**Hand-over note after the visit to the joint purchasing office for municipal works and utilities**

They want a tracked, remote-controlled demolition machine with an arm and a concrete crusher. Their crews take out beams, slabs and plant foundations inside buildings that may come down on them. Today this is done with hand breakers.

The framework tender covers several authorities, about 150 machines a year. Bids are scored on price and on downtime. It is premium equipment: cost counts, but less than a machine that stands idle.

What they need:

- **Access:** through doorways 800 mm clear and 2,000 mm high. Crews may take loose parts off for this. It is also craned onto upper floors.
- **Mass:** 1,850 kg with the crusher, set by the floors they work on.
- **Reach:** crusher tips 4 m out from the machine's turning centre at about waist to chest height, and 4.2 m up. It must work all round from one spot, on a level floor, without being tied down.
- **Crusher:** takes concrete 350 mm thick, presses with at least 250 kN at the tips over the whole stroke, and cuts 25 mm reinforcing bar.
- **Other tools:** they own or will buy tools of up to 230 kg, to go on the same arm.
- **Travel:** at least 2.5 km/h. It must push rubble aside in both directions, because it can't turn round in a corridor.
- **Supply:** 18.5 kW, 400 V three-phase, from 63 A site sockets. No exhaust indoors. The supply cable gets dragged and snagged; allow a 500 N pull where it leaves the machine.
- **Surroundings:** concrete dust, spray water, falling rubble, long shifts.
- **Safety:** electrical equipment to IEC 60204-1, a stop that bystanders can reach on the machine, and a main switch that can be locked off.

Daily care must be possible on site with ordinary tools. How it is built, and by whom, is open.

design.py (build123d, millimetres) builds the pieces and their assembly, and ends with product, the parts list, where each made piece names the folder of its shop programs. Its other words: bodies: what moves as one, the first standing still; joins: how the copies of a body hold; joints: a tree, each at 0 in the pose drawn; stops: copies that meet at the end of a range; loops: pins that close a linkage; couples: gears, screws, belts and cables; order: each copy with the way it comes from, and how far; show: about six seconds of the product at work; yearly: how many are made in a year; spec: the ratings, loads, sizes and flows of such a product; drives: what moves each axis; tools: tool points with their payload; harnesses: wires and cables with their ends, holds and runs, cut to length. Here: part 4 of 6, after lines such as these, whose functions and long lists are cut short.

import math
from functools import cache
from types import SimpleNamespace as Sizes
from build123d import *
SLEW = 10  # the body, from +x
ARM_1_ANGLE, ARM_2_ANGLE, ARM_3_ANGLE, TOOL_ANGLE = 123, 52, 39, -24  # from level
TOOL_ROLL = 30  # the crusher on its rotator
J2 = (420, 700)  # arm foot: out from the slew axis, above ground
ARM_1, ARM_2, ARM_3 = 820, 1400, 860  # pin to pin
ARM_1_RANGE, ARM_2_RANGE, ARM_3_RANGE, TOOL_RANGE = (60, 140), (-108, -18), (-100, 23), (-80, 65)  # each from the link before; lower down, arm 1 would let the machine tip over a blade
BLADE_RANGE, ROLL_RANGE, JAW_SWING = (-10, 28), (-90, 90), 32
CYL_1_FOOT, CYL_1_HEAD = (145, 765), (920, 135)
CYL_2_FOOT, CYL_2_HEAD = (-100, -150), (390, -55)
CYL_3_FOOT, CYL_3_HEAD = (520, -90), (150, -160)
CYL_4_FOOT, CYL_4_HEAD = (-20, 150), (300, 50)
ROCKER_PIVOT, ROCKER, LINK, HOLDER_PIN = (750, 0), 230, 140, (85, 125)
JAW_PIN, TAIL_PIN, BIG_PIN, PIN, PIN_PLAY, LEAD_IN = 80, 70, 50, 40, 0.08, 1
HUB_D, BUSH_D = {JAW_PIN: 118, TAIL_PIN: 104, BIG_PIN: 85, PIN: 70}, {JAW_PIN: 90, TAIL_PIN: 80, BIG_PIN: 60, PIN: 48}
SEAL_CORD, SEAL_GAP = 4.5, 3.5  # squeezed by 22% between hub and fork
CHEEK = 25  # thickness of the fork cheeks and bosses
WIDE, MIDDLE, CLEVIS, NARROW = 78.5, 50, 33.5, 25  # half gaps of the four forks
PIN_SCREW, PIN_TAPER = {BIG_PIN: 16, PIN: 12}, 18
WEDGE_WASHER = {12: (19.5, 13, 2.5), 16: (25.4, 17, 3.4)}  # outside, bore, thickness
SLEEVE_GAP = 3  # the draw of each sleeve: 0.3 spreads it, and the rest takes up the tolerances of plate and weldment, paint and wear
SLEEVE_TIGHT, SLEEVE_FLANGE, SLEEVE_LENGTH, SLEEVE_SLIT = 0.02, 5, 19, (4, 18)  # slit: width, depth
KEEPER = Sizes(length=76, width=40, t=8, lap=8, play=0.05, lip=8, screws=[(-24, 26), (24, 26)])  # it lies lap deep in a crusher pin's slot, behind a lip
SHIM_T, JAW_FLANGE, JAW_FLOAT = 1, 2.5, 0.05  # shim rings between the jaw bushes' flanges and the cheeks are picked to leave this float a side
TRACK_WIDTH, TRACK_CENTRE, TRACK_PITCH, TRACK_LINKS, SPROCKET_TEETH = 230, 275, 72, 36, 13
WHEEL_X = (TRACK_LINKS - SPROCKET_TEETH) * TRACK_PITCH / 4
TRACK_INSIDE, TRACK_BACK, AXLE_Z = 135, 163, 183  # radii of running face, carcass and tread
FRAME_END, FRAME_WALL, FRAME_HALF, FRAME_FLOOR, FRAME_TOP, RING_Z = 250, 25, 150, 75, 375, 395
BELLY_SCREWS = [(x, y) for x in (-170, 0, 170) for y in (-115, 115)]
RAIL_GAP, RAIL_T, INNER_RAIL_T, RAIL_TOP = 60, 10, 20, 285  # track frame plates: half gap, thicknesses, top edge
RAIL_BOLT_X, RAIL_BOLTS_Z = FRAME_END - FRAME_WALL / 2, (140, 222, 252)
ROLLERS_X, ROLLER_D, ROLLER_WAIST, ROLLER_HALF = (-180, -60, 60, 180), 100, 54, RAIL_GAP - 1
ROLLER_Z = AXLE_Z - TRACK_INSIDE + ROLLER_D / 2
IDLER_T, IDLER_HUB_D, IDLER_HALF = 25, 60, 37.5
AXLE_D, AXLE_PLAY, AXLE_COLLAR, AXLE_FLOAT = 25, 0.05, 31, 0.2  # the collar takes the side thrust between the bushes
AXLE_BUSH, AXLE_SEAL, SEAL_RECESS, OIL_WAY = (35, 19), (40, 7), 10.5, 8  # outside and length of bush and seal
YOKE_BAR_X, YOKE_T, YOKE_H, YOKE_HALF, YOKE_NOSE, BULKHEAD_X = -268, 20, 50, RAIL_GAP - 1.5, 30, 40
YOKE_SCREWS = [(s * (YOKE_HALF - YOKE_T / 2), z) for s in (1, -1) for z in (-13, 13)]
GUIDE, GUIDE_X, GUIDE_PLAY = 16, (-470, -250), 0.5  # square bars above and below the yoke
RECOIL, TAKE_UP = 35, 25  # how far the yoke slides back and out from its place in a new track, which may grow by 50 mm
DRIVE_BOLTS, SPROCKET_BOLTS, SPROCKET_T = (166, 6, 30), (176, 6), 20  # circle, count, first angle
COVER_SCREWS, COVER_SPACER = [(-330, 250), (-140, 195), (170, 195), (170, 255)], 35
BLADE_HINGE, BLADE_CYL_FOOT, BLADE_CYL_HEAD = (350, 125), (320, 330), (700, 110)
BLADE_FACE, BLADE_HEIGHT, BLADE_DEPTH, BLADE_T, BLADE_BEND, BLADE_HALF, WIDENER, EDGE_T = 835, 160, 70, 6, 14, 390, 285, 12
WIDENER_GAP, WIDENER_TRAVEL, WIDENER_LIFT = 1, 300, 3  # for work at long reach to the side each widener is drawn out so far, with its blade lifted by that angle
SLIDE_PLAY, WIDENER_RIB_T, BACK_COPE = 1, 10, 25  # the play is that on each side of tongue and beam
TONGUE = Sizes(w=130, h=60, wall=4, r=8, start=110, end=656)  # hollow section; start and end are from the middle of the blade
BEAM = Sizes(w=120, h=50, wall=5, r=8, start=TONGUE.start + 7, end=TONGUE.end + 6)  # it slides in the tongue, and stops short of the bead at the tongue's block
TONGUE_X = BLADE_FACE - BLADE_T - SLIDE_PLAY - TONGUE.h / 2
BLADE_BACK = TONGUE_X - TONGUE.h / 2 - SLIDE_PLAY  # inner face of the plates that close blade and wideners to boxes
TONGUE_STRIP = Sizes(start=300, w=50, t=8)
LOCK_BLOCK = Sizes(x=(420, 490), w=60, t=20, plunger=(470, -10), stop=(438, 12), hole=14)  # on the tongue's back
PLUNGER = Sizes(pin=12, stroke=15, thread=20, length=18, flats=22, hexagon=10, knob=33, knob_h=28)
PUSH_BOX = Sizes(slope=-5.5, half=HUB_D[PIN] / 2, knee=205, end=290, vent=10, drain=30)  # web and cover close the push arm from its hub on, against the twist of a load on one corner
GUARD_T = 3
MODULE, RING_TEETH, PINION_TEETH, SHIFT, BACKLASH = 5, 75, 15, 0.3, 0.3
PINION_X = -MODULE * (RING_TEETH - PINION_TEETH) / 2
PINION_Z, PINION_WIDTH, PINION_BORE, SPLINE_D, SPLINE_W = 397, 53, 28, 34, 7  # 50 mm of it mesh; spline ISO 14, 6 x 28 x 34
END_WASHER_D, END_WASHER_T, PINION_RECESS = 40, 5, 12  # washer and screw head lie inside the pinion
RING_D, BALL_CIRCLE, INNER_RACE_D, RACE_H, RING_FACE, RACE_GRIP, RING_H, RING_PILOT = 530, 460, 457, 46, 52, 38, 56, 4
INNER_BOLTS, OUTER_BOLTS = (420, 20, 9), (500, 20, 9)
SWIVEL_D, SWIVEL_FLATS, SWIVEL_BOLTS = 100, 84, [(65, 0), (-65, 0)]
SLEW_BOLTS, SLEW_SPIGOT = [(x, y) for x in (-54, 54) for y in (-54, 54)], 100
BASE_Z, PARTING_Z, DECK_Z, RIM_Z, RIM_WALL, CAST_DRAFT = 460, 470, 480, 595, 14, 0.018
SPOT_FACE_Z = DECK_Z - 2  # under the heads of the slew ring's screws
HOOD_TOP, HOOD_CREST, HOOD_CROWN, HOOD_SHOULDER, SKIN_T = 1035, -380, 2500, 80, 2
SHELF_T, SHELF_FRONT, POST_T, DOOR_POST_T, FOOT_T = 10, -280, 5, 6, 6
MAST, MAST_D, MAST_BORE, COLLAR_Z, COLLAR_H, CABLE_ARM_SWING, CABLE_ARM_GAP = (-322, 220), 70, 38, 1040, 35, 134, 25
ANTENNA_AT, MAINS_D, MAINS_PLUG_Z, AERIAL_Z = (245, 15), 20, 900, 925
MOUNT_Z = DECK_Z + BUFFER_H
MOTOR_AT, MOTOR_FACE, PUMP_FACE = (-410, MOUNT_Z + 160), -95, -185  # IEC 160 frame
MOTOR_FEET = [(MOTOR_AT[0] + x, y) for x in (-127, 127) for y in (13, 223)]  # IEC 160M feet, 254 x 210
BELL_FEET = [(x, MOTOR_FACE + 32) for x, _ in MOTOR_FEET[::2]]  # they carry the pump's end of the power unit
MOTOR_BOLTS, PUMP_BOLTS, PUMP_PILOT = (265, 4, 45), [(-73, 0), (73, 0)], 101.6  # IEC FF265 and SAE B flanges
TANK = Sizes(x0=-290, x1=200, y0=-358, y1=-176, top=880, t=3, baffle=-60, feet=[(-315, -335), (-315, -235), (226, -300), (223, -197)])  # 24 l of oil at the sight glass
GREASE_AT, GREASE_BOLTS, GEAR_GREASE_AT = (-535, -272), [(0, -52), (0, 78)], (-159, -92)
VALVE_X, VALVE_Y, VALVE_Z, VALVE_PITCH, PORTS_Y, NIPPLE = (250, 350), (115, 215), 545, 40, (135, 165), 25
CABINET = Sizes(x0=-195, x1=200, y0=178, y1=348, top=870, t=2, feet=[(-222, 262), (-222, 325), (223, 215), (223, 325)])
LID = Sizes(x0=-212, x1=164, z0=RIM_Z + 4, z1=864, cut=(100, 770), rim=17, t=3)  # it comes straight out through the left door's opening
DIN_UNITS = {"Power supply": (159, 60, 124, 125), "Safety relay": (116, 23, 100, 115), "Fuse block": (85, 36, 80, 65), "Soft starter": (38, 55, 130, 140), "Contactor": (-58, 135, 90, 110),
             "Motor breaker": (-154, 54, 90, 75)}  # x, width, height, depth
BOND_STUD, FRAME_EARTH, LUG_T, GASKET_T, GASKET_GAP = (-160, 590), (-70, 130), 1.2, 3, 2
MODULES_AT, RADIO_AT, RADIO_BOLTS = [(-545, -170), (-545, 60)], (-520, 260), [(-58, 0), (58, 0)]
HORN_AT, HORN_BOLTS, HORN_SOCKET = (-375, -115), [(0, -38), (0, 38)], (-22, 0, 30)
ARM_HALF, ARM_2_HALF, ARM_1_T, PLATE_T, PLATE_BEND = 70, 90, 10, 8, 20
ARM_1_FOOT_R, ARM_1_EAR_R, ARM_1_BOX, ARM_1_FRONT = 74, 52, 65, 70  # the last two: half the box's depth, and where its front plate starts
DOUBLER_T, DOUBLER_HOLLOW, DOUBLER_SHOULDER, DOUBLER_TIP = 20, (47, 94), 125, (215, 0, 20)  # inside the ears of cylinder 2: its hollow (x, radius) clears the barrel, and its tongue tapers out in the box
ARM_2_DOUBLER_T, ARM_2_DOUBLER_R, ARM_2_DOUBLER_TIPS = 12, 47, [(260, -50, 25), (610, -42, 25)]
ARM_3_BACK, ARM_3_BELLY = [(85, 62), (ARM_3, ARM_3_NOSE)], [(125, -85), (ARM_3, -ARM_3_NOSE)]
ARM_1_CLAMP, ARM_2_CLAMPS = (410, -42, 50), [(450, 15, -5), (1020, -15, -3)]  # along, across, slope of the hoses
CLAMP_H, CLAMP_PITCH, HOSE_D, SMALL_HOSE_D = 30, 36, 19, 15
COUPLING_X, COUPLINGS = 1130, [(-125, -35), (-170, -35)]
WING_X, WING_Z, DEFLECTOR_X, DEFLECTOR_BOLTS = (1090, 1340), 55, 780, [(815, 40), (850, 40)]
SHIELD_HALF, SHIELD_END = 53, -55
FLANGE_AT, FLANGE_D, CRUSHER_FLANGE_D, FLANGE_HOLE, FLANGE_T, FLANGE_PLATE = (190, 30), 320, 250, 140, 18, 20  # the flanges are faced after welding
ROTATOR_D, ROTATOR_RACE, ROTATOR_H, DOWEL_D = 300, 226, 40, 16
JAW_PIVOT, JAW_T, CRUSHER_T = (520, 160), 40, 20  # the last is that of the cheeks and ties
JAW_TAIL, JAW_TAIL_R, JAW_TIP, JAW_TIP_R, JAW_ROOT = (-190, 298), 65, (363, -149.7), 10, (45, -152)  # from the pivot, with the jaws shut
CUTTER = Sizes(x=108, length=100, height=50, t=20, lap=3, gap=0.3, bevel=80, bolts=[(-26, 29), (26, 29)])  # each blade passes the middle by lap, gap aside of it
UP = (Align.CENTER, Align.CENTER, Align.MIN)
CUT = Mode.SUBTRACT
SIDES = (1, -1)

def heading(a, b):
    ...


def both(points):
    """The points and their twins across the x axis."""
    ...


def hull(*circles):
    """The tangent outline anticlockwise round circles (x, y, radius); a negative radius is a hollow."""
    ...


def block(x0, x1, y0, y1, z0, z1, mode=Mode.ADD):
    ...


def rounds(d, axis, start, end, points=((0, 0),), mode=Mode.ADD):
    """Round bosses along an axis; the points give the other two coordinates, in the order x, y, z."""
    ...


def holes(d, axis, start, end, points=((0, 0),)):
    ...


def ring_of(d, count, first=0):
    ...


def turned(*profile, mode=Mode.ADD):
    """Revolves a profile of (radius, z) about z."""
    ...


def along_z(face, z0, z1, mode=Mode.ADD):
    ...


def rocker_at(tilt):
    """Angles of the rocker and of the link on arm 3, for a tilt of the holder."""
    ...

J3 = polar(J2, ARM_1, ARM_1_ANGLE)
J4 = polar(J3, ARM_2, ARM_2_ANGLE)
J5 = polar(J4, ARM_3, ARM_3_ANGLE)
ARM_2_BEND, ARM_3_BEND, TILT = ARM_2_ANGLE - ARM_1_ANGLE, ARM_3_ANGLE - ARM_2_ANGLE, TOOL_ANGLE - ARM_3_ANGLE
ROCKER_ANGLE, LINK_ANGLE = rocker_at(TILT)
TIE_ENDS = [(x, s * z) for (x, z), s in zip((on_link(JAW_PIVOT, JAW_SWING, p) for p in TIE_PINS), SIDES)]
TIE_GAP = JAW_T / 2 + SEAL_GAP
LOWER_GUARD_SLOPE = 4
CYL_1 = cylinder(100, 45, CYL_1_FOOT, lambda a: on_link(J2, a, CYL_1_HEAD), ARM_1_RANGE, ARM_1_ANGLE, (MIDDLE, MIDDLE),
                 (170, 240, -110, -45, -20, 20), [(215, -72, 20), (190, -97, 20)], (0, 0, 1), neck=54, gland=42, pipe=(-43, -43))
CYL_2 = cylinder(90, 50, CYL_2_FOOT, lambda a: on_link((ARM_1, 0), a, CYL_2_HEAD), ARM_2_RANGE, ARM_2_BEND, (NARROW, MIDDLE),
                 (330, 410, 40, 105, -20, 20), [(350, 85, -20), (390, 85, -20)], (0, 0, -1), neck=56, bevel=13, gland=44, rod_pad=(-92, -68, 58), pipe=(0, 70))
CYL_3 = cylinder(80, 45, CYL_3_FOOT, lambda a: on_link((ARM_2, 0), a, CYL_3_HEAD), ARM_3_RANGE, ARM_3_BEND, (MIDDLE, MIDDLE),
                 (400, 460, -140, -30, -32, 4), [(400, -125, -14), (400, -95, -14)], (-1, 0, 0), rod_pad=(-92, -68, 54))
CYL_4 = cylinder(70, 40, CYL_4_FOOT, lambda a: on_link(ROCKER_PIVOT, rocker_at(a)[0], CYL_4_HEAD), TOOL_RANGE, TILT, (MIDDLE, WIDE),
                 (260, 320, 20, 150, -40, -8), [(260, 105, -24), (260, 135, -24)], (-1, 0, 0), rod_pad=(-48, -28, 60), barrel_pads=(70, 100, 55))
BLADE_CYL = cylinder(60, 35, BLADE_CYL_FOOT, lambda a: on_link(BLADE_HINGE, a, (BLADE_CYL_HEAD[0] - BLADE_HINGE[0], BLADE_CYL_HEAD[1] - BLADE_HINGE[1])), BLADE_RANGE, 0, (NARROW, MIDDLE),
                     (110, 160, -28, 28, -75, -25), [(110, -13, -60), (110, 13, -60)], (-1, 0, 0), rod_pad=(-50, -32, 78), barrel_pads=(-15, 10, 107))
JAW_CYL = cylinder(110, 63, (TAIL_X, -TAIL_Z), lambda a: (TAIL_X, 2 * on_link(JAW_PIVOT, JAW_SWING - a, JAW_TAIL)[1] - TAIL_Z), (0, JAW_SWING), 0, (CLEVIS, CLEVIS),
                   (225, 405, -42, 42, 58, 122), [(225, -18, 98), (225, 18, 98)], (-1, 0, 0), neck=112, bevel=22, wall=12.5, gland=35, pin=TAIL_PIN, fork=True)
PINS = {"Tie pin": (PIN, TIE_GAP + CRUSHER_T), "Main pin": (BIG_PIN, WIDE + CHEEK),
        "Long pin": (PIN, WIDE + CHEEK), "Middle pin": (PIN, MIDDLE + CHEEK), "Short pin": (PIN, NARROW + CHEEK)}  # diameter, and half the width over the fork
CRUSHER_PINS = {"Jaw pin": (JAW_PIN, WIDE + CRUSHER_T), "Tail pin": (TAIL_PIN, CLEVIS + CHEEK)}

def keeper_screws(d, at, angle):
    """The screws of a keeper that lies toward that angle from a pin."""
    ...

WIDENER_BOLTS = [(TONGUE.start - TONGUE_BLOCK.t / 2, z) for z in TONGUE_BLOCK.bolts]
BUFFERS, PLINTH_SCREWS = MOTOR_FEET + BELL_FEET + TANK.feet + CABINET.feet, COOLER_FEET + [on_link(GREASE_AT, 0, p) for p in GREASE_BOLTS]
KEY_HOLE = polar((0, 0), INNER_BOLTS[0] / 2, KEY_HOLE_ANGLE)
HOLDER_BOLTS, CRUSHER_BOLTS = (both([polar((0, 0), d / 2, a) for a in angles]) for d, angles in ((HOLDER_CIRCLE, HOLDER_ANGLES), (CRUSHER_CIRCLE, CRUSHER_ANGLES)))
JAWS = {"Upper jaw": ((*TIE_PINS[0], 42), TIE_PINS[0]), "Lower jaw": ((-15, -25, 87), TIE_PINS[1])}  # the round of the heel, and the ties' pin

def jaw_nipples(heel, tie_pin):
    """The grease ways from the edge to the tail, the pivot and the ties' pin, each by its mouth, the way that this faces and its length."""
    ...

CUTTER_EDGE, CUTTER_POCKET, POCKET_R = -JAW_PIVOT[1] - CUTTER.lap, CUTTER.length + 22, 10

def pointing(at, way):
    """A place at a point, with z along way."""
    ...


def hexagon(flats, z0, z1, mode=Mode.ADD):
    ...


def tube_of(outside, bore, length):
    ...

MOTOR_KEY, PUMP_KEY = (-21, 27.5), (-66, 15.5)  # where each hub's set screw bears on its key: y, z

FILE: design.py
def din_unit(name):
    """z = 0 is the cabinet's wall; the terminals are on the two shoulders."""
    _, width, height, depth = DIN_UNITS[name]
    with BuildPart() as unit:
        block(-width / 2, width / 2, -height / 2, height / 2, 3, 58)
        block(-width / 2, width / 2, 14 - height / 2, height / 2 - 14, 58, depth)
        block(-width, width, -17.5, 17.5, 6.5, 7.5, CUT)
        block(-width, width, -16.9, 16.9, 3, 6.5, CUT)
    return unit.part


def make_motor_breaker():
    depth = DIN_UNITS["Motor breaker"][3]
    with BuildPart() as breaker:
        add(din_unit("Motor breaker"))
        holes(6.2, "z", depth - 14, depth)  # the handle's shaft engages in it
    return breaker.part


LID_Y = CABINET.y1 + POST_T + GASKET_GAP  # its inner face


def make_switch_bezel():
    """z = 0 is the lid's outer face."""
    with BuildPart() as bezel:
        turned((3.05, -12), (11, -12), (11, 0), (32.5, 0), (32.5, 8, 2), (3.05, 8))
    return bezel.part


def make_switch_handle():
    reach = LID_Y + LID.t - CABINET.y0 - CABINET.t - DIN_UNITS["Motor breaker"][3] + 10
    with BuildPart() as handle:
        turned((0, -reach), (3, -reach), (3, -14), (5, -14), (5, -12.1), (3, -12.1), (3, 8.1), (22, 8.1), (22, 14, 2), (0, 14))
        along_z(hull((-22, 0, 7), (24, 0, 5)), 13, 30)
        holes(8, "y", -10, 10, [(x, 22) for x in (-12, 12)])  # padlocks
    return handle.part


def make_switch_nut():
    return tube_of(29, 22, 6)


def make_contactor():
    return din_unit("Contactor")


def make_soft_starter():
    return din_unit("Soft starter")


def make_power_supply():
    return din_unit("Power supply")


def make_safety_relay():
    return din_unit("Safety relay")


def make_fuse_block():
    return din_unit("Fuse block")


def make_cable_gland():
    with BuildPart() as gland:
        turned((MAINS_D / 2, -11), (16, -11), (16, 0), (17, 6), (17, 28, 6), (MAINS_D / 2, 28))
        hexagon(36, 0, 6)
        holes(MAINS_D, "z", 0, 6)
    return gland.part


def make_gland_nut():
    with BuildPart() as nut:
        hexagon(38, -6, 0)
        holes(32, "z", -6, 0)
    return nut.part


def make_cabinet_socket():
    with BuildPart() as socket:
        turned((0, -14), (16, -14), (16, 0), (22, 0), (22, 4), (19, 4), (19, 16), (0, 16))
    return socket.part


def make_shelf_grommet():
    with BuildPart() as grommet:
        turned((13, -2, 1), (19, -2, 1), (19, 0), (16, 0), (16, SHELF_T), (19, SHELF_T), (19, SHELF_T + 2, 1), (13, SHELF_T + 2, 1))
    return grommet.part


def make_radio_receiver():
    with BuildPart() as radio:
        Box(96, 70, 36, align=UP)
        fillet(radio.edges().filter_by(Axis.Z), 6)
        along_z(hull((*RADIO_BOLTS[0], 9), (*RADIO_BOLTS[1], 9)), 0, 5)
        holes(6.6, "z", 0, 5, RADIO_BOLTS)
    return radio.part


def make_horn():
    """It sounds toward +x, out of the hood's opening for the arm, before the pump starts and when the operator calls for it"""
    back, _, middle = HORN_SOCKET
    with BuildPart() as horn:
        Box(-2 * back, 56, 2 * middle, align=UP)
        fillet(horn.edges().filter_by(Axis.X).group_by(Axis.Z)[-1], 10)
        holes(44, "x", -back - 6, -back, [(0, middle)])
        along_z(hull((*HORN_BOLTS[0], 9), (*HORN_BOLTS[1], 9)), 0, 5)
        holes(6.6, "z", 0, 5, HORN_BOLTS)
    return horn.part


def make_antenna():
    with BuildPart() as whip:
        turned((0, -12), (5, -12), (5, 0), (9, 0), (9, 14), (5, 22), (4, 85, 3), (0, 85))
    return whip.part


def make_work_lamp():
    """It shines toward +x."""
    with BuildPart() as lamp:
        block(-22, 18, -28, 28, 12, 70)
        fillet(lamp.edges().filter_by(Axis.X), 8)
        rounds(20, "x", 18, 21, [(y, z) for y in (-12, 12) for z in (29, 53)])
        rounds(22, "z", 0, 12)
        holes(8, "z", 0, 13)
    return lamp.part


def make_cable_clamp():
    """The cable lies along x. Its halves are one piece here"""
    with BuildPart() as clamp:
        Box(30, 2 * CABLE_ARM_GAP, 46)
        holes(MAINS_D, "x", -15, 15)
        holes(3, "x", -15, 15, [(ANTENNA_AT[1], 0)])
        holes(6, "y", -CABLE_ARM_GAP, CABLE_ARM_GAP, [(0, -17), (0, 17)])
    return clamp.part


def make_mains_plug():
    """IEC 60309, 63 A, 3P + E; z = 0 is where the cable enters."""
    with BuildPart() as plug:
        turned((0, 0), (20, 0), (22, -40), (40, -90), (42, -165), (52, -165), (52, -185), (35, -185), (35, -245), (31, -245), (31, -190), (0, -190))
        rounds(8, "z", -235, -190, ring_of(36.5, 4))
    return plug.part


def make_stop_body():
    with BuildPart() as body:
        turned((0, -13), (11, -13), (11, 0), (14.75, 0), (14.75, 11, 1.2), (9.17, 11), (9.17, 5), (0, 5))
    return body.part


def make_stop_head():
    with BuildPart() as head:
        turned((0, 10.2), (9.02, 10.2), (9.02, 20), (20, 20, 1.5), (20, 39, 9.5), (0, 39))
    return head.part


def make_stop_nut():
    with BuildPart() as nut:
        rounds(29, "z", -SKIN_T - 6, -SKIN_T)
        holes(22, "z", -SKIN_T - 6, -SKIN_T)
    return nut.part


def make_stop_contacts():
    with BuildPart() as contacts:
        block(-14.75, 14.75, -14.75, 14.75, -19, -13)
        for s in SIDES:
            block(s * 0.15, s * 9.85, -19, 19, -47, -19)
    return contacts.part


# ---------------------------------------------------------------- frames: x along the link, y to the left
def link_frame(frame, at, angle):
    return frame * Pos(at[0], 0, at[1]) * Rot(0, -angle, 0)


def point(frame, at):
    return [round(v, 3) for v in (frame * Pos(*at)).position]


def direction(frame, way):
    return [round(v, 6) for v in ((frame * Pos(*way)).position - frame.position).normalized()]


CHASSIS, BODY = Rot(0, 0, 90), Rot(0, 0, SLEW)
ARM_1_FRAME, ARM_2_FRAME, ARM_3_FRAME, HOLDER = (link_frame(BODY, at, a) for at, a in ((J2, ARM_1_ANGLE), (J3, ARM_2_ANGLE), (J4, ARM_3_ANGLE), (J5, TOOL_ANGLE)))
ROCKER_FRAME = link_frame(ARM_3_FRAME, ROCKER_PIVOT, ROCKER_ANGLE)
LINK_FRAME = link_frame(ROCKER_FRAME, (ROCKER, 0), LINK_ANGLE - ROCKER_ANGLE)
TOOL_FACE = link_frame(HOLDER, FLANGE_AT, 0)
CRUSHER = TOOL_FACE * Rot(TOOL_ROLL, 0, 0)
ABOVE, BELOW, AHEAD, BEHIND, LEFT, RIGHT = (0, 0, 1), (0, 0, -1), (1, 0, 0), (-1, 0, 0), (0, 1, 0), (0, -1, 0)
HERE, FROM_ABOVE = Location(), [(0, 0, 420)]

# ---------------------------------------------------------------- fitting, in the order of assembly
PLACES, BODIES, JOINS, JOINTS, STOPS, LOOPS, ORDER, CYLINDERS = {}, {"chassis": []}, [], [], [], [], [], {}
SCREW_NAMES = {"ISO4017": "Hex bolt", "ISO4762": "Cap screw", "ISO7380": "Button screw", "ISO4026": "Set screw", "TAPPING": "Board screw"}
SCREWS = {}  # grade 10.9 from M12; those in metal that have no lock washer are set with thread locker
SLEEVES = {BIG_PIN: "Main sleeve", PIN: "Pin sleeve"}
BEARINGS = {"Jaw hub": (JAW_PIN, WIDE - JAW_FLOAT, "Jaw bush", "Jaw dust seal"), "Tail hub": (TAIL_PIN, CLEVIS, "Tail bush", "Tail dust seal"), "Main hub": (BIG_PIN, WIDE, "Main bush", "Main dust seal"),
            "Pivot hub": (PIN, WIDE, "Pivot bush", "Dust seal"), **{name: (PIN, TIE_GAP, "Tie bush", "Dust seal") for name in JAWS}}  # pin, half gap of the fork, bush, seal


class Bench:
    """Puts copies on a body, in a frame, and notes their places, joins and steps. A named bench builds a group aside."""

    def __init__(self, body, frame, group=None, steps=ORDER):
        self.body, self.frame, self.group, self.steps = body, frame, group, [] if group else steps

    def on(self, body=None, frame=None):
        return Bench(body or self.body, self.frame if frame is None else frame, steps=self.steps)

    def copy(self, piece, place=HERE, **joins):
        PLACES.setdefault(piece, []).append(self.frame * place)
        name = f"{piece}-{len(PLACES[piece])}"
        BODIES.setdefault(self.body, []).append(name)
        JOINS.extend([name, other, how] for how, others in joins.items() for other in ([others] if isinstance(others, str) else others))
        return name

    def step(self, names, way, travel=300):
        if isinstance(way, str):
            self.steps.append({"put": names, "in_place": way})
        elif isinstance(way, list):
            self.steps.append({"put": names, "path": [[round(math.hypot(*move) * v, 3) for v in direction(self.frame, move)] for move in way]})
        else:
            self.steps.append({"put": names, "from": direction(self.frame, way), "travel": travel} if self.steps else {"put": names})
        return names

    def put(self, piece, place=HERE, way=ABOVE, travel=300, **joins):
        return self.step([self.copy(piece, place, **joins)], way, travel)[0]

    def take(self, other, way, travel=600):
        ORDER.append({"group": other.group, "steps": other.steps})
        self.step(["@" + other.group], way, travel)

    def screws(self, standard, d, length, points, way, path=None):
        size = f"{d}x{length}" if standard == "TAPPING" else f"M{d}x{length}"
        piece = f"{SCREW_NAMES[standard]} {size}"
        SCREWS[piece] = {"bought": f"{standard} {size}"}
        return self.step([self.copy(piece, pointing(p, way)) for p in points], path or way, length + 3)

    def hinge(self, name, moves, at, axis=RIGHT, limits=None, drawn=0, **more):
        JOINTS.append({"name": name, "type": "hinge", "on": self.body, "moves": moves, "at": point(self.frame, at), "axis": direction(self.frame, axis),
                       **({"range": [round(v - drawn, 1) for v in limits]} if limits else {}), **more})

    def loop(self, other, at):
        LOOPS.append({"between": [self.body, other], "at": point(self.frame, at), "axis": direction(self.frame, RIGHT)})


def at_y(p, y=0):
    return p[0], y, p[1]


def at_z(points, z):
    return [(x, y, z) for x, y in points]


def upright(s, inner, t):
    """Stands a plate that is drawn in side view on side s, its inner face that far from the middle."""
    return Pos(0, inner + t if s > 0 else -inner, 0) * Rot(90, 0, 0)


def across(x):
    """Stands a plate that is drawn as (y, z) across the link, from x forward."""
    return Plane.YZ.offset(x).location


def weld_hub(bench, piece, at, nipple_angle, plate):
    place = link_frame(HERE, at, nipple_angle) * Rot(90, 0, 0)
    return bench.put(piece, place, RIGHT, weld=plate), place


def fit_bushes(bench, tube, place):
    d, gap, bearing, seal = BEARINGS[tube.partition("-")[0]]
    on_hub = bench.on(frame=bench.frame * place)
    for s in SIDES:
        end = pointing((0, 0, s * (gap - SEAL_GAP)), (0, 0, s))
        pressed = on_hub.put(bearing, end, (0, 0, s), 80, press=tube)
        if d == JAW_PIN:
            on_hub.put("Jaw shim", end * Pos(0, 0, JAW_FLANGE), (0, 0, s), 20)
        on_hub.put(seal, end * Pos(0, 0, SEAL_GAP / 2), (0, 0, s), 20, press=pressed)
    return on_hub, d


def fit_bearings(bench, *hubs):
    for tube, place in hubs:
        on_hub, d = fit_bushes(bench, tube, place)
        on_hub.put("Grease nipple", pointing((HUB_D[d] / 2, 0, 0), AHEAD), AHEAD, 20)


def fit_pin(bench, piece, at, cheeks):
    """An expanding pin. Its slit sleeves are a light press fit in the fork's two cheeks, which keeps it centred while the screws draw them up its tapers and lock it."""
    d, fork = PINS[piece]
    size, seat = PIN_SCREW[d], fork + SLEEVE_GAP + SLEEVE_FLANGE
    bench.put(piece, pointing(at_y(at), RIGHT), RIGHT, 2 * fork)
    for s, cheek in zip(SIDES, cheeks):
        out = (0, s, 0)
        bench.put(SLEEVES[d], pointing(at_y(at, s * fork), out), out, 45, press=cheek)
        bench.put(f"Wedge washer M{size}", pointing(at_y(at, s * seat), out), out, 20)
        bench.screws("ISO4017", size, round(2.5 * size), [at_y(at, s * (seat + WEDGE_WASHER[size][2]))], out)


def fit_crusher_pin(bench, piece, at, angle):
    """A plain pin, with a keeper toward that angle on each cheek."""
    d, fork = CRUSHER_PINS[piece]
    on_pin = bench.on(frame=link_frame(bench.frame, at, angle))
    on_pin.put(piece, Rot(90, 0, 0), RIGHT, 3 * fork)
    for s in SIDES:
        on_pin.put("Pin keeper", link_frame(HERE, (d / 2 - KEEPER.lap, 0), -90) * upright(s, fork, KEEPER.t), AHEAD, 2 * KEEPER.lap)
        on_pin.screws("ISO4017", 10, 25, [at_y(p, s * (fork + KEEPER.t)) for p in keeper_screws(d, (0, 0), 0)], (0, s, 0))


def fit_cylinder(name, kind, c, foot, head, pins, forks, way, roll=0):
    """Pins a cylinder between two bodies; gives the benches of its barrel and its rod."""
    tube = foot.on(name + " barrel", link_frame(foot.frame, c.foot, c.slope))
    rod = foot.on(name + " rod", tube.frame * Pos(c.length, 0, 0) * Rot(roll, 0, 0))
    pair = tube.step([tube.copy(kind + " barrel"), rod.copy(kind + " rod")], way)
    if c.fork:  # a pin goes with the fork that holds it
        fit_crusher_pin(tube, pins[0], (0, 0), 0)
        fit_crusher_pin(rod, pins[1], (0, 0), 180)
    else:
        fit_pin(tube.on(foot.body), pins[0], (0, 0), forks[0])
        fit_pin(rod.on(head), pins[1], (0, 0), forks[1][::-1 if roll else 1])
    foot.hinge(name + " foot", tube.body, at_y(c.foot), limits=c.swing)
    JOINTS.append({"name": name + " stroke", "type": "slide", "on": tube.body, "moves": rod.body, "at": point(tube.frame, (c.closed / 2, 0, 0)), "axis": direction(tube.frame, AHEAD),
                   "range": [round(c.closed - c.length + 0.1, 1), round(c.closed + c.stroke - c.length - 0.1, 1)]})
    rod.loop(head, (0, 0, 0))
    CYLINDERS[name] = Sizes(pair=pair, frame=tube.frame, sizes=c)
    return tube, rod


def fit_guard(bench, piece, pad, t, slope=0, cap=None):
    on_pad = bench.on(frame=bench.frame * Pos(0, 0, pad[2]) * Rot(0, slope, 0))
    if cap:
        weldment = Bench(on_pad.body, on_pad.frame, piece.lower())
        weldment.put(*cap, BEHIND, weld=weldment.put(piece))
        on_pad.take(weldment, ABOVE, 150)
    else:
        on_pad.put(piece, travel=150)
    on_pad.screws("ISO7380", 8, 12, [(x, 0, t) for x in pad[:2]], ABOVE)


# Lugs, cheeks and bosses are welded on mandrels and bored afterwards, a cheek at a time, the second clocked on the first
# Centre frame: MAG fillet welds; afterwards the ring's seat is milled
chassis = Bench("chassis", CHASSIS)
top = chassis.put("Frame top", Pos(0, 0, FRAME_TOP))
BLADE_ENDS = {"rear blade": CHASSIS, "front blade": CHASSIS * Rot(0, 0, 180)}
ends = [chassis.on(frame=frame).put("Frame end", across(FRAME_END - FRAME_WALL), BELOW, weld=top) for frame in BLADE_ENDS.values()]
walls = [chassis.put("Frame side", upright(s, FRAME_HALF - PLATE_T, PLATE_T), (0, s, 0), weld=[top, *ends]) for s in SIDES]
chassis.put("Frame floor", Pos(0, 0, FRAME_FLOOR + PLATE_T), BELOW, weld=ends + walls)
hinge_lugs, cylinder_lugs = {}, {}
for wall, (name, frame) in zip(ends, BLADE_ENDS.items()):
    hinge_lugs[name] = [chassis.on(frame=frame).put("Hinge lug", upright(s, WIDE, CHEEK), AHEAD, weld=wall) for s in SIDES]
    cylinder_lugs[name] = [chassis.on(frame=frame).put("Cylinder lug", upright(s, NARROW, CHEEK), AHEAD, weld=wall) for s in SIDES]


def along_blade(s, x=TONGUE_X):
    """A place at half the blade's height, with x toward its end on side s and z toward the tracks."""
    return Plane(origin=(x, 0, BLADE_HEIGHT / 2), x_dir=(0, s, 0), z_dir=BEHIND).location


def fit_widener(blade, plate, s):
    """The tongue is bolted into the blade, and comes out with its widener for doorways. The widener slides in it, greased, and is set by hand with the blade lifted."""
    name, lock, out, frame = f"{blade.body} widener {1 + (s < 0)}", f"{blade.body} plunger {1 + (s < 0)}", (0, s, 0), blade.frame * along_blade(s)
    tongue = Bench(blade.body, frame, name + " tongue")
    tube = tongue.put("Widener tongue")
    for k in SIDES:
        tongue.put("Tongue strip", Pos(0, k * TONGUE.w / 2, (TONGUE.h - TONGUE_STRIP.w) / 2) * Rot(-90 * k, 0, 0), (0, k, 0), 40, weld=tube)
    tongue.put("Lock block", Pos(0, 0, TONGUE.h / 2), travel=40, weld=tube)
    seat = Plane(origin=(BLADE_FACE - BLADE_T, s * WIDENER_BOLTS[0][0], BLADE_HEIGHT / 2), x_dir=ABOVE, z_dir=BEHIND).location
    tongue.on(frame=blade.frame).put("Tongue block", seat, (0, -s, 0), 40, weld=tube)
    blade.take(tongue, out, BLADE_HALF)
    blade.screws("ISO4017", 12, 30, [(BLADE_FACE, s * y, z) for y, z in WIDENER_BOLTS], AHEAD)
    wing = Bench(name, blade.frame, name)
    rib = wing.put("Widener rib", upright(s, BEAM.end, WIDENER_RIB_T))
    beam = wing.put("Widener beam", along_blade(s), (0, -s, 0), 40, weld=rib)
    shell = wing.put("Widener", Pos(0, s * (BLADE_HALF + WIDENER_GAP + WIDENER / 2), 0), AHEAD, 100, weld=rib)
    wing.put("Widener back", along_blade(s, BLADE_BACK), BEHIND, 40, weld=[shell, rib])
    blade.take(wing, out)
    pad = blade.on(frame=frame * Pos(0, 0, TONGUE.h / 2 + LOCK_BLOCK.t))
    stop, = pad.screws("ISO4017", 10, 30, at_z([LOCK_BLOCK.stop], 0), ABOVE)
    _, pin = pad.step([pad.copy("Plunger body", Pos(*LOCK_BLOCK.plunger, 0)), pad.on(lock).copy("Plunger pin", Pos(*LOCK_BLOCK.plunger, 0))], ABOVE, 40)
    limits = [-WIDENER_GAP, WIDENER_TRAVEL + (LOCK_BLOCK.hole - 10) / 2]
    JOINTS.append({"name": lock, "type": "slide", "on": blade.body, "moves": lock, "at": point(pad.frame, (*LOCK_BLOCK.plunger, 0)), "axis": direction(frame, ABOVE), "range": [0, PLUNGER.stroke]})
    JOINTS.append({"name": name, "type": "slide", "on": blade.body, "moves": name, "at": point(frame, (TONGUE.end, 0, 0)), "axis": direction(frame, AHEAD), "range": limits,
                   "holds_by": [pin, beam], "after": {blade.body: WIDENER_LIFT, lock: PLUNGER.stroke}})
    STOPS.extend({"joint": name, "at": at, "between": pair} for at, pair in zip(limits, ([shell, plate], [beam, stop])))
    WIDENERS[name] = lock


# Blades
WIDENERS = {}  # each widener's slide, and its plunger
for name, frame in BLADE_ENDS.items():
    blade, end = Bench(name, frame, name), chassis.on(frame=frame)
    plate = blade.put("Dozer plate")
    blade.put("Wear strip", across(BLADE_FACE), AHEAD, weld=plate)
    arms = [blade.put("Push arm", upright(s, MIDDLE, CHEEK), BEHIND, weld=plate) for s in SIDES]
    pivot, place = weld_hub(blade, "Pivot hub", BLADE_HINGE, 125, arms), link_frame(HERE, BLADE_HINGE, PUSH_BOX.slope)
    web = blade.put("Push arm web", place, [(0, 0, -5), (-80, 0, 0), (0, 0, -200)], weld=[*arms, pivot[0], plate])
    blade.put("Push arm cover", place, weld=[*arms, pivot[0], web])
    for s in SIDES:
        back = blade.put("Dozer back", along_blade(s, BLADE_BACK), (0, s, 0), BLADE_HALF, weld=[plate, arms[s < 0]])
        blade.put("Dozer gusset", Pos(BLADE_BACK - BLADE_T, s * (MIDDLE + CHEEK), 62) * Rot(90 - 90 * s, 0, 0), (-1, s, 0), weld=[back, arms[s < 0]])
    fit_bearings(blade, pivot)
    end.take(blade, AHEAD)
    fit_pin(end, "Long pin", BLADE_HINGE, hinge_lugs[name])
    end.hinge(name, name, at_y(BLADE_HINGE), limits=BLADE_RANGE)
    tube, rod = fit_cylinder(name + " cylinder", "Blade cylinder", BLADE_CYL, end, name, ("Short pin", "Middle pin"), (cylinder_lugs[name], arms), [(0, 0, 50), (-150, 0, 260)])
    fit_guard(rod, "Lower guard", BLADE_CYL.rod_pad, GUARD_T, LOWER_GUARD_SLOPE)
    fit_guard(tube, "Upper guard", BLADE_CYL.barrel_pads, GUARD_T)
    for s in SIDES:
        fit_widener(end.on(name), plate, s)

def fit_axle(wheel, tube, half, axle, body):
    """One bush, the axle with its collar, the other bush, and a seal at each end."""
    for k in SIDES:
        wheel.put("Axle bush", pointing((0, 0, k * (half - SEAL_RECESS)), (0, 0, k)), (0, 0, k), 60, press=tube)
        if k > 0:
            wheel.on(body).put(axle, HERE, BELOW, 130)
    for k in SIDES:
        wheel.put("Axle seal", pointing((0, 0, k * half), (0, 0, -k)), (0, 0, k), 40, press=tube)


# Track frames; the front, with the idlers, is toward -x of the chassis
TRACK_SIDES = {"right": 1, "left": -1}
for hand, s in TRACK_SIDES.items():
    frame, out, inward = CHASSIS * Pos(0, s * TRACK_CENTRE, 0), (0, s, 0), (0, -s, 0)
    side = Bench("chassis", frame, hand + " track frame")
    inner = side.put("Inner rail", upright(-s, RAIL_GAP, INNER_RAIL_T))
    roof = side.put("Rail roof", Pos(0, 0, RAIL_TOP - 2 * PLATE_T), out, weld=inner)
    wall = side.put("Rail bulkhead", across(BULKHEAD_X), out, weld=[inner, roof])
    outer = side.put("Outer rail", upright(s, RAIL_GAP, RAIL_T), out, weld=[roof, wall])
    side.step([side.copy("Yoke guide", Pos(0, k * (RAIL_GAP - GUIDE / 2), AXLE_Z + level * (YOKE_H / 2 + GUIDE_PLAY + GUIDE / 2)), weld=rail)
               for k, rail in ((-s, inner), (s, outer)) for level in SIDES], BEHIND)
    side.step([side.copy("Cover spacer", pointing(at_y(p, s * (RAIL_GAP + RAIL_T)), out), weld=outer) for p in COVER_SCREWS], out)

    drive = side.on(frame=frame * Plane(origin=(WHEEL_X, -s * RAIL_GAP, AXLE_Z), x_dir=AHEAD, z_dir=out).location)
    wheel = drive.on(hand + " sprocket")
    drive.step([drive.copy("Track motor"), wheel.copy("Track hub")], [(0, 0, 5), (0, 0, 295)])
    drive.screws("ISO4762", 12, 35, at_z(ring_of(*DRIVE_BOLTS), -INNER_RAIL_T), BELOW)
    wheel.put("Sprocket", Pos(0, 0, RAIL_GAP - SPROCKET_T / 2) * Rot(0, 0, -90 * s))
    wheel.screws("ISO4017", 12, 35, at_z(ring_of(*SPROCKET_BOLTS, 90), RAIL_GAP + SPROCKET_T / 2), ABOVE)
    side.hinge(hand + " track", wheel.body, (WHEEL_X, 0, AXLE_Z))

    yoke, idler = Bench(hand + " yoke", frame * Pos(0, 0, AXLE_Z), hand + " yoke"), Bench(hand + " idler", frame * pointing((-WHEEL_X, 0, AXLE_Z), LEFT), hand + " idler")
    tube = idler.put("Idler hub")
    idler.put("Idler disc", Pos(0, 0, -IDLER_T / 2), weld=tube)
    fit_axle(idler, tube, IDLER_HALF, "Idler axle", yoke.body)
    idler.on(yoke.body).put("Oil plug", Pos(0, 0, YOKE_HALF), travel=15)
    yoke.take(idler, BEHIND)
    for k in SIDES:
        yoke.put("Yoke arm", Pos(-WHEEL_X, 0, 0) * upright(k, YOKE_HALF - YOKE_T, YOKE_T), (0, k, 0), 40)
    yoke.put("Yoke bar", across(YOKE_BAR_X), AHEAD, 40)
    yoke.screws("ISO4762", 10, 45, [(YOKE_BAR_X + CHEEK, *p) for p in YOKE_SCREWS], AHEAD)
    yoke.screws("ISO4026", 8, 16, [(-WHEEL_X - (AXLE_D - AXLE_PLAY) / 2 - 16, k * (YOKE_HALF - YOKE_T / 2), 0) for k in SIDES], BEHIND, [(-160, 0, 0)])
    place = Plane(origin=(BULKHEAD_X, 0, 0), x_dir=inward, z_dir=BEHIND).location
    tensioner = yoke.step([yoke.on("chassis").copy("Tensioner barrel", place), yoke.copy("Tensioner ram", place)], AHEAD, 40)
    side.take(yoke, BEHIND, 560)
    side.screws("ISO4017", 12, 40, [(BULKHEAD_X + YOKE_T, 0, AXLE_Z)], AHEAD, [(45, 0, 0), (0, 0, -150)])
    JOINTS.append({"name": hand + " recoil", "type": "slide", "on": "chassis", "moves": yoke.body, "at": point(yoke.frame, (YOKE_BAR_X, 0, 0)), "axis": direction(frame, AHEAD), "range": [-TAKE_UP, RECOIL],
                   "holds_by": tensioner})
    yoke.hinge(idler.body, idler.body, (-WHEEL_X, 0, 0))

    for n, x in enumerate(ROLLERS_X, 1):
        roller = Bench(f"{hand} roller {n}", frame * pointing((x, 0, ROLLER_Z), LEFT), f"{hand} roller {n}")
        fit_axle(roller, roller.put("Roller"), ROLLER_HALF, "Roller axle", "chassis")
        roller.put("Oil plug", pointing((ROLLER_WAIST / 2, 0, 0), AHEAD), AHEAD, 40)
        side.take(roller, BELOW, 150)
        side.hinge(roller.body, roller.body, (x, 0, ROLLER_Z))
    for k, t in ((s, RAIL_T), (-s, INNER_RAIL_T)):
        side.screws("ISO4017", 12, t + 20, [(x, k * (RAIL_GAP + t), ROLLER_Z) for x in ROLLERS_X], (0, k, 0))

    chassis.take(side, out)
    fitted = chassis.on(frame=frame)
    fitted.screws("ISO4762", 12, 45, [(k * RAIL_BOLT_X, -s * RAIL_GAP, z) for k in SIDES for z in RAIL_BOLTS_Z], out)
    fitted.put("Rubber track", Pos(0, 0, AXLE_Z), "wound")  # an endless belt, levered over the idler with the tensioner let off
    fitted.put("Track cover", upright(s, RAIL_GAP + RAIL_T + COVER_SPACER, POST_T), out)
    fitted.screws("ISO7380", 8, 20, [at_y(p, s * (RAIL_GAP + RAIL_T + COVER_SPACER + POST_T)) for p in COVER_SCREWS], out)

# Slew ring, baseplate, swivel and slew drive
upper = Bench("body", BODY)
chassis.step([chassis.copy("Inner race", Pos(0, 0, RING_Z)), upper.copy("Outer race", Pos(0, 0, RING_Z))], ABOVE)
chassis.screws("ISO4762", 12, 55, at_z(ring_of(*INNER_BOLTS), RING_Z + RACE_GRIP), ABOVE)
for s in SIDES:
    upper.put("Grease nipple", pointing((0, s * RING_D / 2, RING_Z + RING_H / 2), (0, s, 0)), (0, s, 0), 20)
upper.put("Baseplate")
upper.screws("ISO4762", 12, 55, at_z(ring_of(*OUTER_BOLTS), SPOT_FACE_Z), ABOVE)
upper.put("Blanking plug", Pos(*KEY_HOLE, DECK_Z), travel=30, press="Baseplate-1")
upper.put("Grease adapter", Pos(*GEAR_GREASE_AT, DECK_Z))
chassis.hinge("slew", "body", (0, 0, RING_Z + RING_H / 2), ABOVE)
upper.step([chassis.copy("Swivel body"), upper.copy("Swivel spindle")], ABOVE, 400)
upper.screws("ISO4762", 10, 30, at_z(SWIVEL_BOLTS, DECK_Z + 12), ABOVE)
chassis.put("Belly plate", Pos(0, 0, FRAME_FLOOR), BELOW, 40)
chassis.screws("ISO4017", 8, 16, at_z(BELLY_SCREWS, FRAME_FLOOR), BELOW)
slew_drive = Bench("body", BODY * Pos(PINION_X, 0, 0), "slew drive")
pinion = slew_drive.on("pinion", slew_drive.frame * Pos(0, 0, PINION_Z) * Rot(0, 0, 180 + (90 - SLEW) * RING_TEETH / PINION_TEETH))
slew_drive.step([slew_drive.copy("Slew motor", Pos(0, 0, DECK_Z)), pinion.copy("Slew shaft")], ABOVE)
pinion.put("Pinion", HERE, BELOW, 60)
pinion.put("End washer", Pos(0, 0, PINION_RECESS - END_WASHER_T), BELOW, 30)
pinion.screws("ISO4017", 10, 25, [(0, 0, PINION_RECESS - END_WASHER_T)], BELOW)
upper.take(slew_drive, ABOVE)
upper.screws("ISO4762", 12, 35, [(PINION_X + x, y, DECK_Z + 15) for x, y in SLEW_BOLTS], ABOVE, FROM_ABOVE)
upper.hinge("slew pinion", "pinion", (PINION_X, 0, DECK_Z), ABOVE)


def weld_arm(bench, side_piece, half, t, plates, hubs, bosses, doubler=None):
    """One side plate, the plates between, the hubs, the other side, the bosses; gives the sides, the hubs and the pairs of bosses.

    A doubler (piece, thickness) is welded to its side first."""

    def weld_side(s, **joins):
        if not doubler:
            return bench.put(side_piece, upright(s, half - t, t), RIGHT, **joins)
        flat = Bench(bench.body, bench.frame, f"{side_piece.lower()} {1 + (s < 0)}")
        plate = flat.put(side_piece, upright(s, half - t, t), **joins)
        flat.put(doubler[0], upright(s, half - t - doubler[1], doubler[1]), (0, -s, 0), weld=plate)
        bench.take(flat, RIGHT, 300)
        return plate

    left = weld_side(1)
    between = [bench.put(piece, place, RIGHT, weld=left) for piece, place in plates]
    tubes = [weld_hub(bench, piece, at, angle, left) for piece, at, angle in hubs]
    right = weld_side(-1, weld=between + [tube for tube, _ in tubes])
    rings = [bench.step([bench.copy(piece, pointing(at_y(at, s * gap), (0, s, 0)), weld=plate) for piece, at, gap in bosses], (0, s, 0), 80) for s, plate in zip(SIDES, (left, right))]
    return left, right, tubes, list(zip(*rings))


def clamp_frame(frame, clamp, s, layer):
    """z = 0 is the underside of a hose clamp on side s of an arm."""
    return link_frame(frame, clamp, clamp[2]) * Plane(origin=(0, s * (PORTS_Y[layer] - CLAMP_H / 2), 0), x_dir=AHEAD, z_dir=(0, s, 0)).location


def fit_clamps(bench, clamp, s, layers):
    for layer in range(layers):
        on_pad = bench.on(frame=clamp_frame(bench.frame, clamp, s, layer))
        CLAMPS[clamp, s, layer] = on_pad.put("Hose clamp", travel=60), on_pad.frame
    on_pad.screws("ISO4017", 8, layers * CLAMP_H + 20, [(0, 0, CLAMP_H)], ABOVE)


# Arms
CLAMPS = {}
arm = Bench("arm 1", ARM_1_FRAME, "arm 1")
*sides, tubes, forks_1 = weld_arm(arm, "Arm 1 side", ARM_HALF, ARM_1_T, [("Arm 1 front", Pos(0, 0, -ARM_1_BOX)), ("Arm 1 back", HERE)],
                                  [("Main hub", (0, 0), 150), ("Main hub", (ARM_1, 0), 100)], [("Short boss", CYL_1_HEAD, MIDDLE), ("Sunk boss", CYL_2_FOOT, NARROW)], ("Arm 1 doubler", DOUBLER_T))
JOINS.extend([f"Arm 1 doubler-{n}", other, "weld"] for n, ring in enumerate(forks_1[1], 1) for other in ("Arm 1 back-1", tubes[0][0], ring))
JOINS.append(["Arm 1 back-1", "Arm 1 front-1", "weld"])
for s, plate in zip(SIDES, sides):
    arm.put("Tall clamp pad", pointing(at_y(ARM_1_CLAMP, s * ARM_HALF), (0, s, 0)), (0, s, 0), weld=plate)
fit_bearings(arm, *tubes)
upper.take(arm, (1, 0, 1))
ears = 2 * ["Baseplate-1"]
fit_pin(upper, "Main pin", J2, ears)
upper.hinge("arm 1", "arm 1", at_y(J2), limits=ARM_1_RANGE, drawn=ARM_1_ANGLE)
arm_1, arm_2, arm_3, holder, rocker = (Bench(*pair) for pair in (("arm 1", ARM_1_FRAME), ("arm 2", ARM_2_FRAME), ("arm 3", ARM_3_FRAME), ("holder", HOLDER), ("rocker", ROCKER_FRAME)))
fit_cylinder("cylinder 1", "Cylinder 1", CYL_1, upper, "arm 1", ("Middle pin", "Middle pin"), (ears, forks_1[0]), [(60, 0, 120), (400, 0, 0)])

arm = Bench("arm 2", ARM_2_FRAME, "arm 2")
*sides, tubes, forks_2 = weld_arm(arm, "Arm 2 side", ARM_2_HALF, PLATE_T, [("Arm 2 back", HERE), ("Arm 2 belly", HERE)], [],
                                  [("Main boss", (0, 0), WIDE), ("Main boss", (ARM_2, 0), WIDE), ("Long boss", CYL_2_HEAD, MIDDLE), ("Long boss", CYL_3_FOOT, MIDDLE)], ("Arm 2 doubler", ARM_2_DOUBLER_T))
JOINS.extend([f"Arm 2 doubler-{n}", ring, "weld"] for fork in forks_2[2:] for n, ring in enumerate(fork, 1))
JOINS.append(["Arm 2 belly-1", "Arm 2 back-1", "weld"])
for s, plate in zip(SIDES, sides):
    arm.step([arm.copy("Clamp pad", pointing(at_y(c, s * ARM_2_HALF), (0, s, 0)), weld=plate) for c in ARM_2_CLAMPS[:1 + (s > 0)]], (0, s, 0))
    arm.put("Wing plate", Pos(sum(WING_X) / 2, s * ARM_2_HALF, WING_Z) * Rot(0, 0, 90 - 90 * s), (0, s, 0), weld=plate)
arm.put("Coupling bracket", across(COUPLING_X), RIGHT, weld=sides[1])
arm_2.take(arm, AHEAD)
fit_pin(arm_2, "Main pin", (0, 0), forks_2[0])
arm_1.hinge("arm 2", "arm 2", (ARM_1, 0, 0), limits=ARM_2_RANGE, drawn=ARM_2_BEND)
tube, rod = fit_cylinder("cylinder 2", "Cylinder 2", CYL_2, arm_1, "arm 2", ("Short pin", "Long pin"), (forks_1[1], forks_2[2]), BELOW, 180)
fit_guard(rod, "Rod guard", CYL_2.rod_pad, 4)

arm = Bench("arm 3", ARM_3_FRAME, "arm 3")
*sides, tubes, forks_3 = weld_arm(arm, "Arm 3 side", ARM_HALF, PLATE_T, [("Arm 3 back", link_frame(HERE, ARM_3_BACK[0], heading(*ARM_3_BACK))), ("Arm 3 belly", HERE)],
                                  [("Main hub", (0, 0), -90), ("Pivot hub", ROCKER_PIVOT, heading(*ARM_3_BELLY) - 90), ("Pivot hub", (ARM_3, 0), -25)],
                                  [("Short boss", CYL_3_HEAD, MIDDLE), ("Short boss", CYL_4_FOOT, MIDDLE)])
JOINS.extend([tubes[-1][0], plate, "weld"] for plate in ("Arm 3 back-1", "Arm 3 belly-1"))
fit_bearings(arm, *tubes)
arm_2.take(arm, AHEAD)
fit_pin(arm_2, "Main pin", (ARM_2, 0), forks_2[1])
arm_2.hinge("arm 3", "arm 3", (ARM_2, 0, 0), limits=ARM_3_RANGE, drawn=ARM_3_BEND)
tube, rod = fit_cylinder("cylinder 3", "Cylinder 3", CYL_3, arm_2, "arm 3", ("Long pin", "Middle pin"), (forks_2[3], forks_3[0]), BELOW, 180)
fit_guard(rod, "Rod guard", CYL_3.rod_pad, 4)

# Tool holder, rockers, link and cylinder 4
bracket = Bench("holder", HOLDER, "holder")
flange = bracket.put("Holder flange", Pos(0, 0, FLANGE_AT[1]) * across(FLANGE_AT[0]))
holder_cheeks = [bracket.put("Holder cheek", upright(s, WIDE, CHEEK), BEHIND, weld=flange) for s in SIDES]
arm_3.take(bracket, AHEAD)
fit_pin(holder, "Long pin", (0, 0), holder_cheeks)
arm_3.hinge("tool tilt", "holder", (ARM_3, 0, 0), limits=TOOL_RANGE, drawn=TILT)
link = Bench("link", LINK_FRAME, "link")
plate = link.put("Link side", upright(1, MIDDLE, RAIL_T))
tubes = [weld_hub(link, "Pivot hub", (x, 0), angle, plate) for x, angle in ((0, 45), (LINK, 90))]
link.put("Link side", upright(-1, MIDDLE, RAIL_T), RIGHT, weld=[tube for tube, _ in tubes])
fit_bearings(link, *tubes)
arm_3.take(link, (1, 0, 2))
fit_pin(holder, "Long pin", HOLDER_PIN, holder_cheeks)
lever = Bench("rocker", ROCKER_FRAME, "rocker")
web = lever.put("Rocker web", Pos(0, 0, 40))
rockers = [lever.put("Rocker", upright(s, WIDE, CHEEK), (0, s, 0), weld=web) for s in SIDES]
rocker.take(lever, ABOVE)
fit_pin(rocker, "Long pin", (0, 0), rockers)
fit_pin(rocker, "Long pin", (ROCKER, 0), rockers)
swings = [rocker_at(tilt) for tilt in range(TOOL_RANGE[0] - 1, TOOL_RANGE[1] + 2)]
arm_3.hinge("rocker", "rocker", at_y(ROCKER_PIVOT), limits=(swings[0][0], swings[-1][0]), drawn=ROCKER_ANGLE)
rocker.hinge("link", "link", (ROCKER, 0, 0), limits=[f(b - a for a, b in swings) + spare for f, spare in ((min, -1), (max, 1))], drawn=LINK_ANGLE - ROCKER_ANGLE)
link.loop("holder", (LINK, 0, 0))
tube, rod = fit_cylinder("cylinder 4", "Cylinder 4", CYL_4, arm_3, "rocker", ("Middle pin", "Long pin"), (forks_3[1], rockers), ABOVE)
fit_guard(tube, "Barrel shield", CYL_4.barrel_pads, GUARD_T, cap=("Shield cap", across(SHIELD_END)))
fit_guard(rod, "Rod shield", CYL_4.rod_pad, GUARD_T)
arm_2.put("Deflector", Pos(DEFLECTOR_X, 0, 0))
for s in SIDES:
    arm_2.screws("ISO4017", 8, 16, [at_y(p, s * (ARM_2_HALF + POST_T)) for p in DEFLECTOR_BOLTS], (0, s, 0))
    fit_clamps(arm_1, ARM_1_CLAMP, s, 1 + (s < 0))
    fit_clamps(arm_2, ARM_2_CLAMPS[0], s, 1 + (s < 0))
fit_clamps(arm_2, ARM_2_CLAMPS[1], 1, 1)
arm_2.step([arm_2.copy("Tool coupling", pointing((COUPLING_X + PLATE_T, *p), AHEAD)) for p in COUPLINGS], AHEAD, 35)
arm_2.step([arm_2.copy("Coupling nut", pointing((COUPLING_X, *p), BEHIND)) for p in COUPLINGS], BEHIND, 30)

# Crusher: it is built aside, and goes onto the holder as one
pair, tool = Bench("jaw tie", CRUSHER, "jaws"), Bench("crusher", CRUSHER, "crusher")
for piece, turn in zip(JAWS, (0, 180)):
    jaw = Bench(piece.lower(), link_frame(CRUSHER * Rot(turn, 0, 0), JAW_PIVOT, JAW_SWING), piece.lower())
    flat = jaw.on(frame=jaw.frame * upright(1, -JAW_T / 2, JAW_T))
    plate = flat.put(piece)
    ways = jaw_nipples(*JAWS[piece])
    hubs = [weld_hub(jaw, name, at, way[1], plate) for name, at, way in zip(("Tail hub", "Jaw hub"), (JAW_TAIL, (0, 0)), ways)]
    for tube, place in (*hubs, (plate, pointing(at_y(JAWS[piece][1]), RIGHT))):
        fit_bushes(jaw, tube, place)
    for mouth, angle, _ in ways:
        flat.on(frame=flat.frame * Pos(*mouth, JAW_T / 2) * Rot(0, 0, angle)).put("Grease nipple", pointing((0, 0, 0), AHEAD), AHEAD, 30)
    cutter = flat.on(frame=flat.frame * Pos(CUTTER.x, CUTTER_EDGE, 0))
    cutter.put("Cutter blade", Pos(0, 0, JAW_T / 2 + CUTTER.gap), travel=60)
    cutter.screws("ISO4017", 16, 40, at_z(CUTTER.bolts, 0), BELOW)
    pair.take(jaw, RIGHT)
    tool.on(frame=jaw.frame).hinge(jaw.body, jaw.body, (0, 0, 0), LEFT, (0, JAW_SWING) if not turn else (-1, JAW_SWING + 1))  # the ties lead the lower jaw to within two degrees of the upper
tie, tie_length = pair.on(frame=link_frame(CRUSHER, TIE_ENDS[0], heading(*TIE_ENDS))), math.dist(*TIE_ENDS)
jaw_ties = [tie.put("Jaw tie", upright(s, TIE_GAP, CRUSHER_T), (0, s, 0)) for s in SIDES]
for x in (0, tie_length):
    fit_pin(tie, "Tie pin", (x, 0), jaw_ties)
tie.on("upper jaw").hinge("jaw tie", "jaw tie", (0, 0, 0), limits=(-3, JAW_SWING + 11))
tie.loop("lower jaw", (tie_length, 0, 0))
JAW_CYL.swing = [-JAW_SWING - 2, 2]  # it stays square to the tool while the jaw under it turns
fit_cylinder("jaw cylinder", "Jaw cylinder", JAW_CYL, pair.on("lower jaw"), "upper jaw", ("Tail pin", "Tail pin"), None, ABOVE)
flange = tool.put("Crusher flange", across(ROTATOR_H) * Rot(180, 0, 0))
for s in SIDES:
    tool.put("Crusher cheek", upright(s, WIDE, CRUSHER_T), AHEAD, weld=flange)
mount = holder.on(frame=TOOL_FACE)
rotator = tool.step([mount.copy("Rotator housing", across(0)), tool.copy("Rotator ring", across(0))], BEHIND)
tool.screws("ISO4762", 12, 40, [(ROTATOR_H + FLANGE_T, y, z) for y, z in CRUSHER_BOLTS], AHEAD, [(600, 0, 0)])
tool.take(pair, AHEAD)
for at in both([JAW_PIVOT]):
    fit_crusher_pin(tool, "Jaw pin", at, math.copysign(90, -at[1]))
mount.take(tool, AHEAD, 100)
mount.screws("ISO4762", 12, 40, [(-FLANGE_T, y, z) for y, z in HOLDER_BOLTS], BEHIND)
mount.hinge("tool roll", "crusher", (ROTATOR_H / 2, 0, 0), AHEAD, ROLL_RANGE, TOOL_ROLL, holds_by=rotator)  # the work turns the jaws square to itself, against the rotator's brake

# Power unit, cooler, tank and valves
upper.step([upper.copy("Rubber mount", Pos(x, y, DECK_Z)) for x, y in BUFFERS], FROM_ABOVE)
MOTOR, PUMP = (BODY * Pos(MOTOR_AT[0], y, MOTOR_AT[1]) for y in (MOTOR_FACE, PUMP_FACE))
power = Bench("body", MOTOR, "power unit")
shaft = power.on("pump drive")
power.step([power.copy("Motor stator"), shaft.copy("Motor rotor")], ABOVE)
shaft.put("Motor hub", HERE, RIGHT)
shaft.screws("ISO4026", 8, 16, [(0, MOTOR_KEY[0], MOTOR_KEY[1] + 16)], ABOVE, [(0, 0, 40)])
shaft.put("Coupling spider", HERE, RIGHT)
power.put("Bell housing", Rot(90, 0, 0), RIGHT)
power.screws("ISO4762", 12, 30, [at_y(p, -14) for p in ring_of(*MOTOR_BOLTS)], RIGHT)
pump = Bench("body", PUMP, "pump")
pump.step([pump.copy("Pump case"), pump.on(shaft.body).copy("Pump shaft")], RIGHT)
pump.on(shaft.body, MOTOR).put("Pump hub", HERE, LEFT)
pump.on(shaft.body, MOTOR).screws("ISO4026", 8, 16, [(0, PUMP_KEY[0], PUMP_KEY[1] + 16)], ABOVE, [(0, 0, 40)])
power.take(pump, RIGHT)
power.on(frame=PUMP).screws("ISO4017", 12, 35, [at_y(p, -14) for p in PUMP_BOLTS], RIGHT)
power.hinge("pump drive", "pump drive", (0, 0, 0))
upper.take(power, ABOVE, 450)
for s, feet in ((-1, MOTOR_FEET[:2]), (1, MOTOR_FEET[2:])):
    upper.screws("ISO4017", 10, 25, at_z(feet, MOUNT_Z + 15), ABOVE, [(0, 0, 28), (s * 32, 0, 0), *FROM_ABOVE])
upper.screws("ISO4017", 10, 25, at_z(BELL_FEET, MOUNT_Z + 15), ABOVE, FROM_ABOVE)
upper.put("Grease pump", Pos(*GREASE_AT, RIM_Z), travel=450)
upper.put("Oil cooler", travel=450)
upper.screws("ISO4017", 10, 20, at_z(PLINTH_SCREWS, RIM_Z + 5), ABOVE, FROM_ABOVE)

TIES = {}


def weld_ties(bench, plate, **bridges):
    """Tie bridges, each by its foot, the way it stands and the way the cables run."""
    for name, (at, up, along) in bridges.items():
        TIES[name] = bench.put("Tie bridge", Plane(origin=at, x_dir=along, z_dir=Vector(along).cross(Vector(up))).location, up, 30, weld=plate), at, up, along


tank = Bench("body", BODY, "tank")
floor = tank.put("Tank floor", Pos(0, 0, MOUNT_Z))
baffle = tank.put("Tank baffle", across(TANK.baffle), weld=floor)
shell = tank.put("Tank shell", weld=floor)
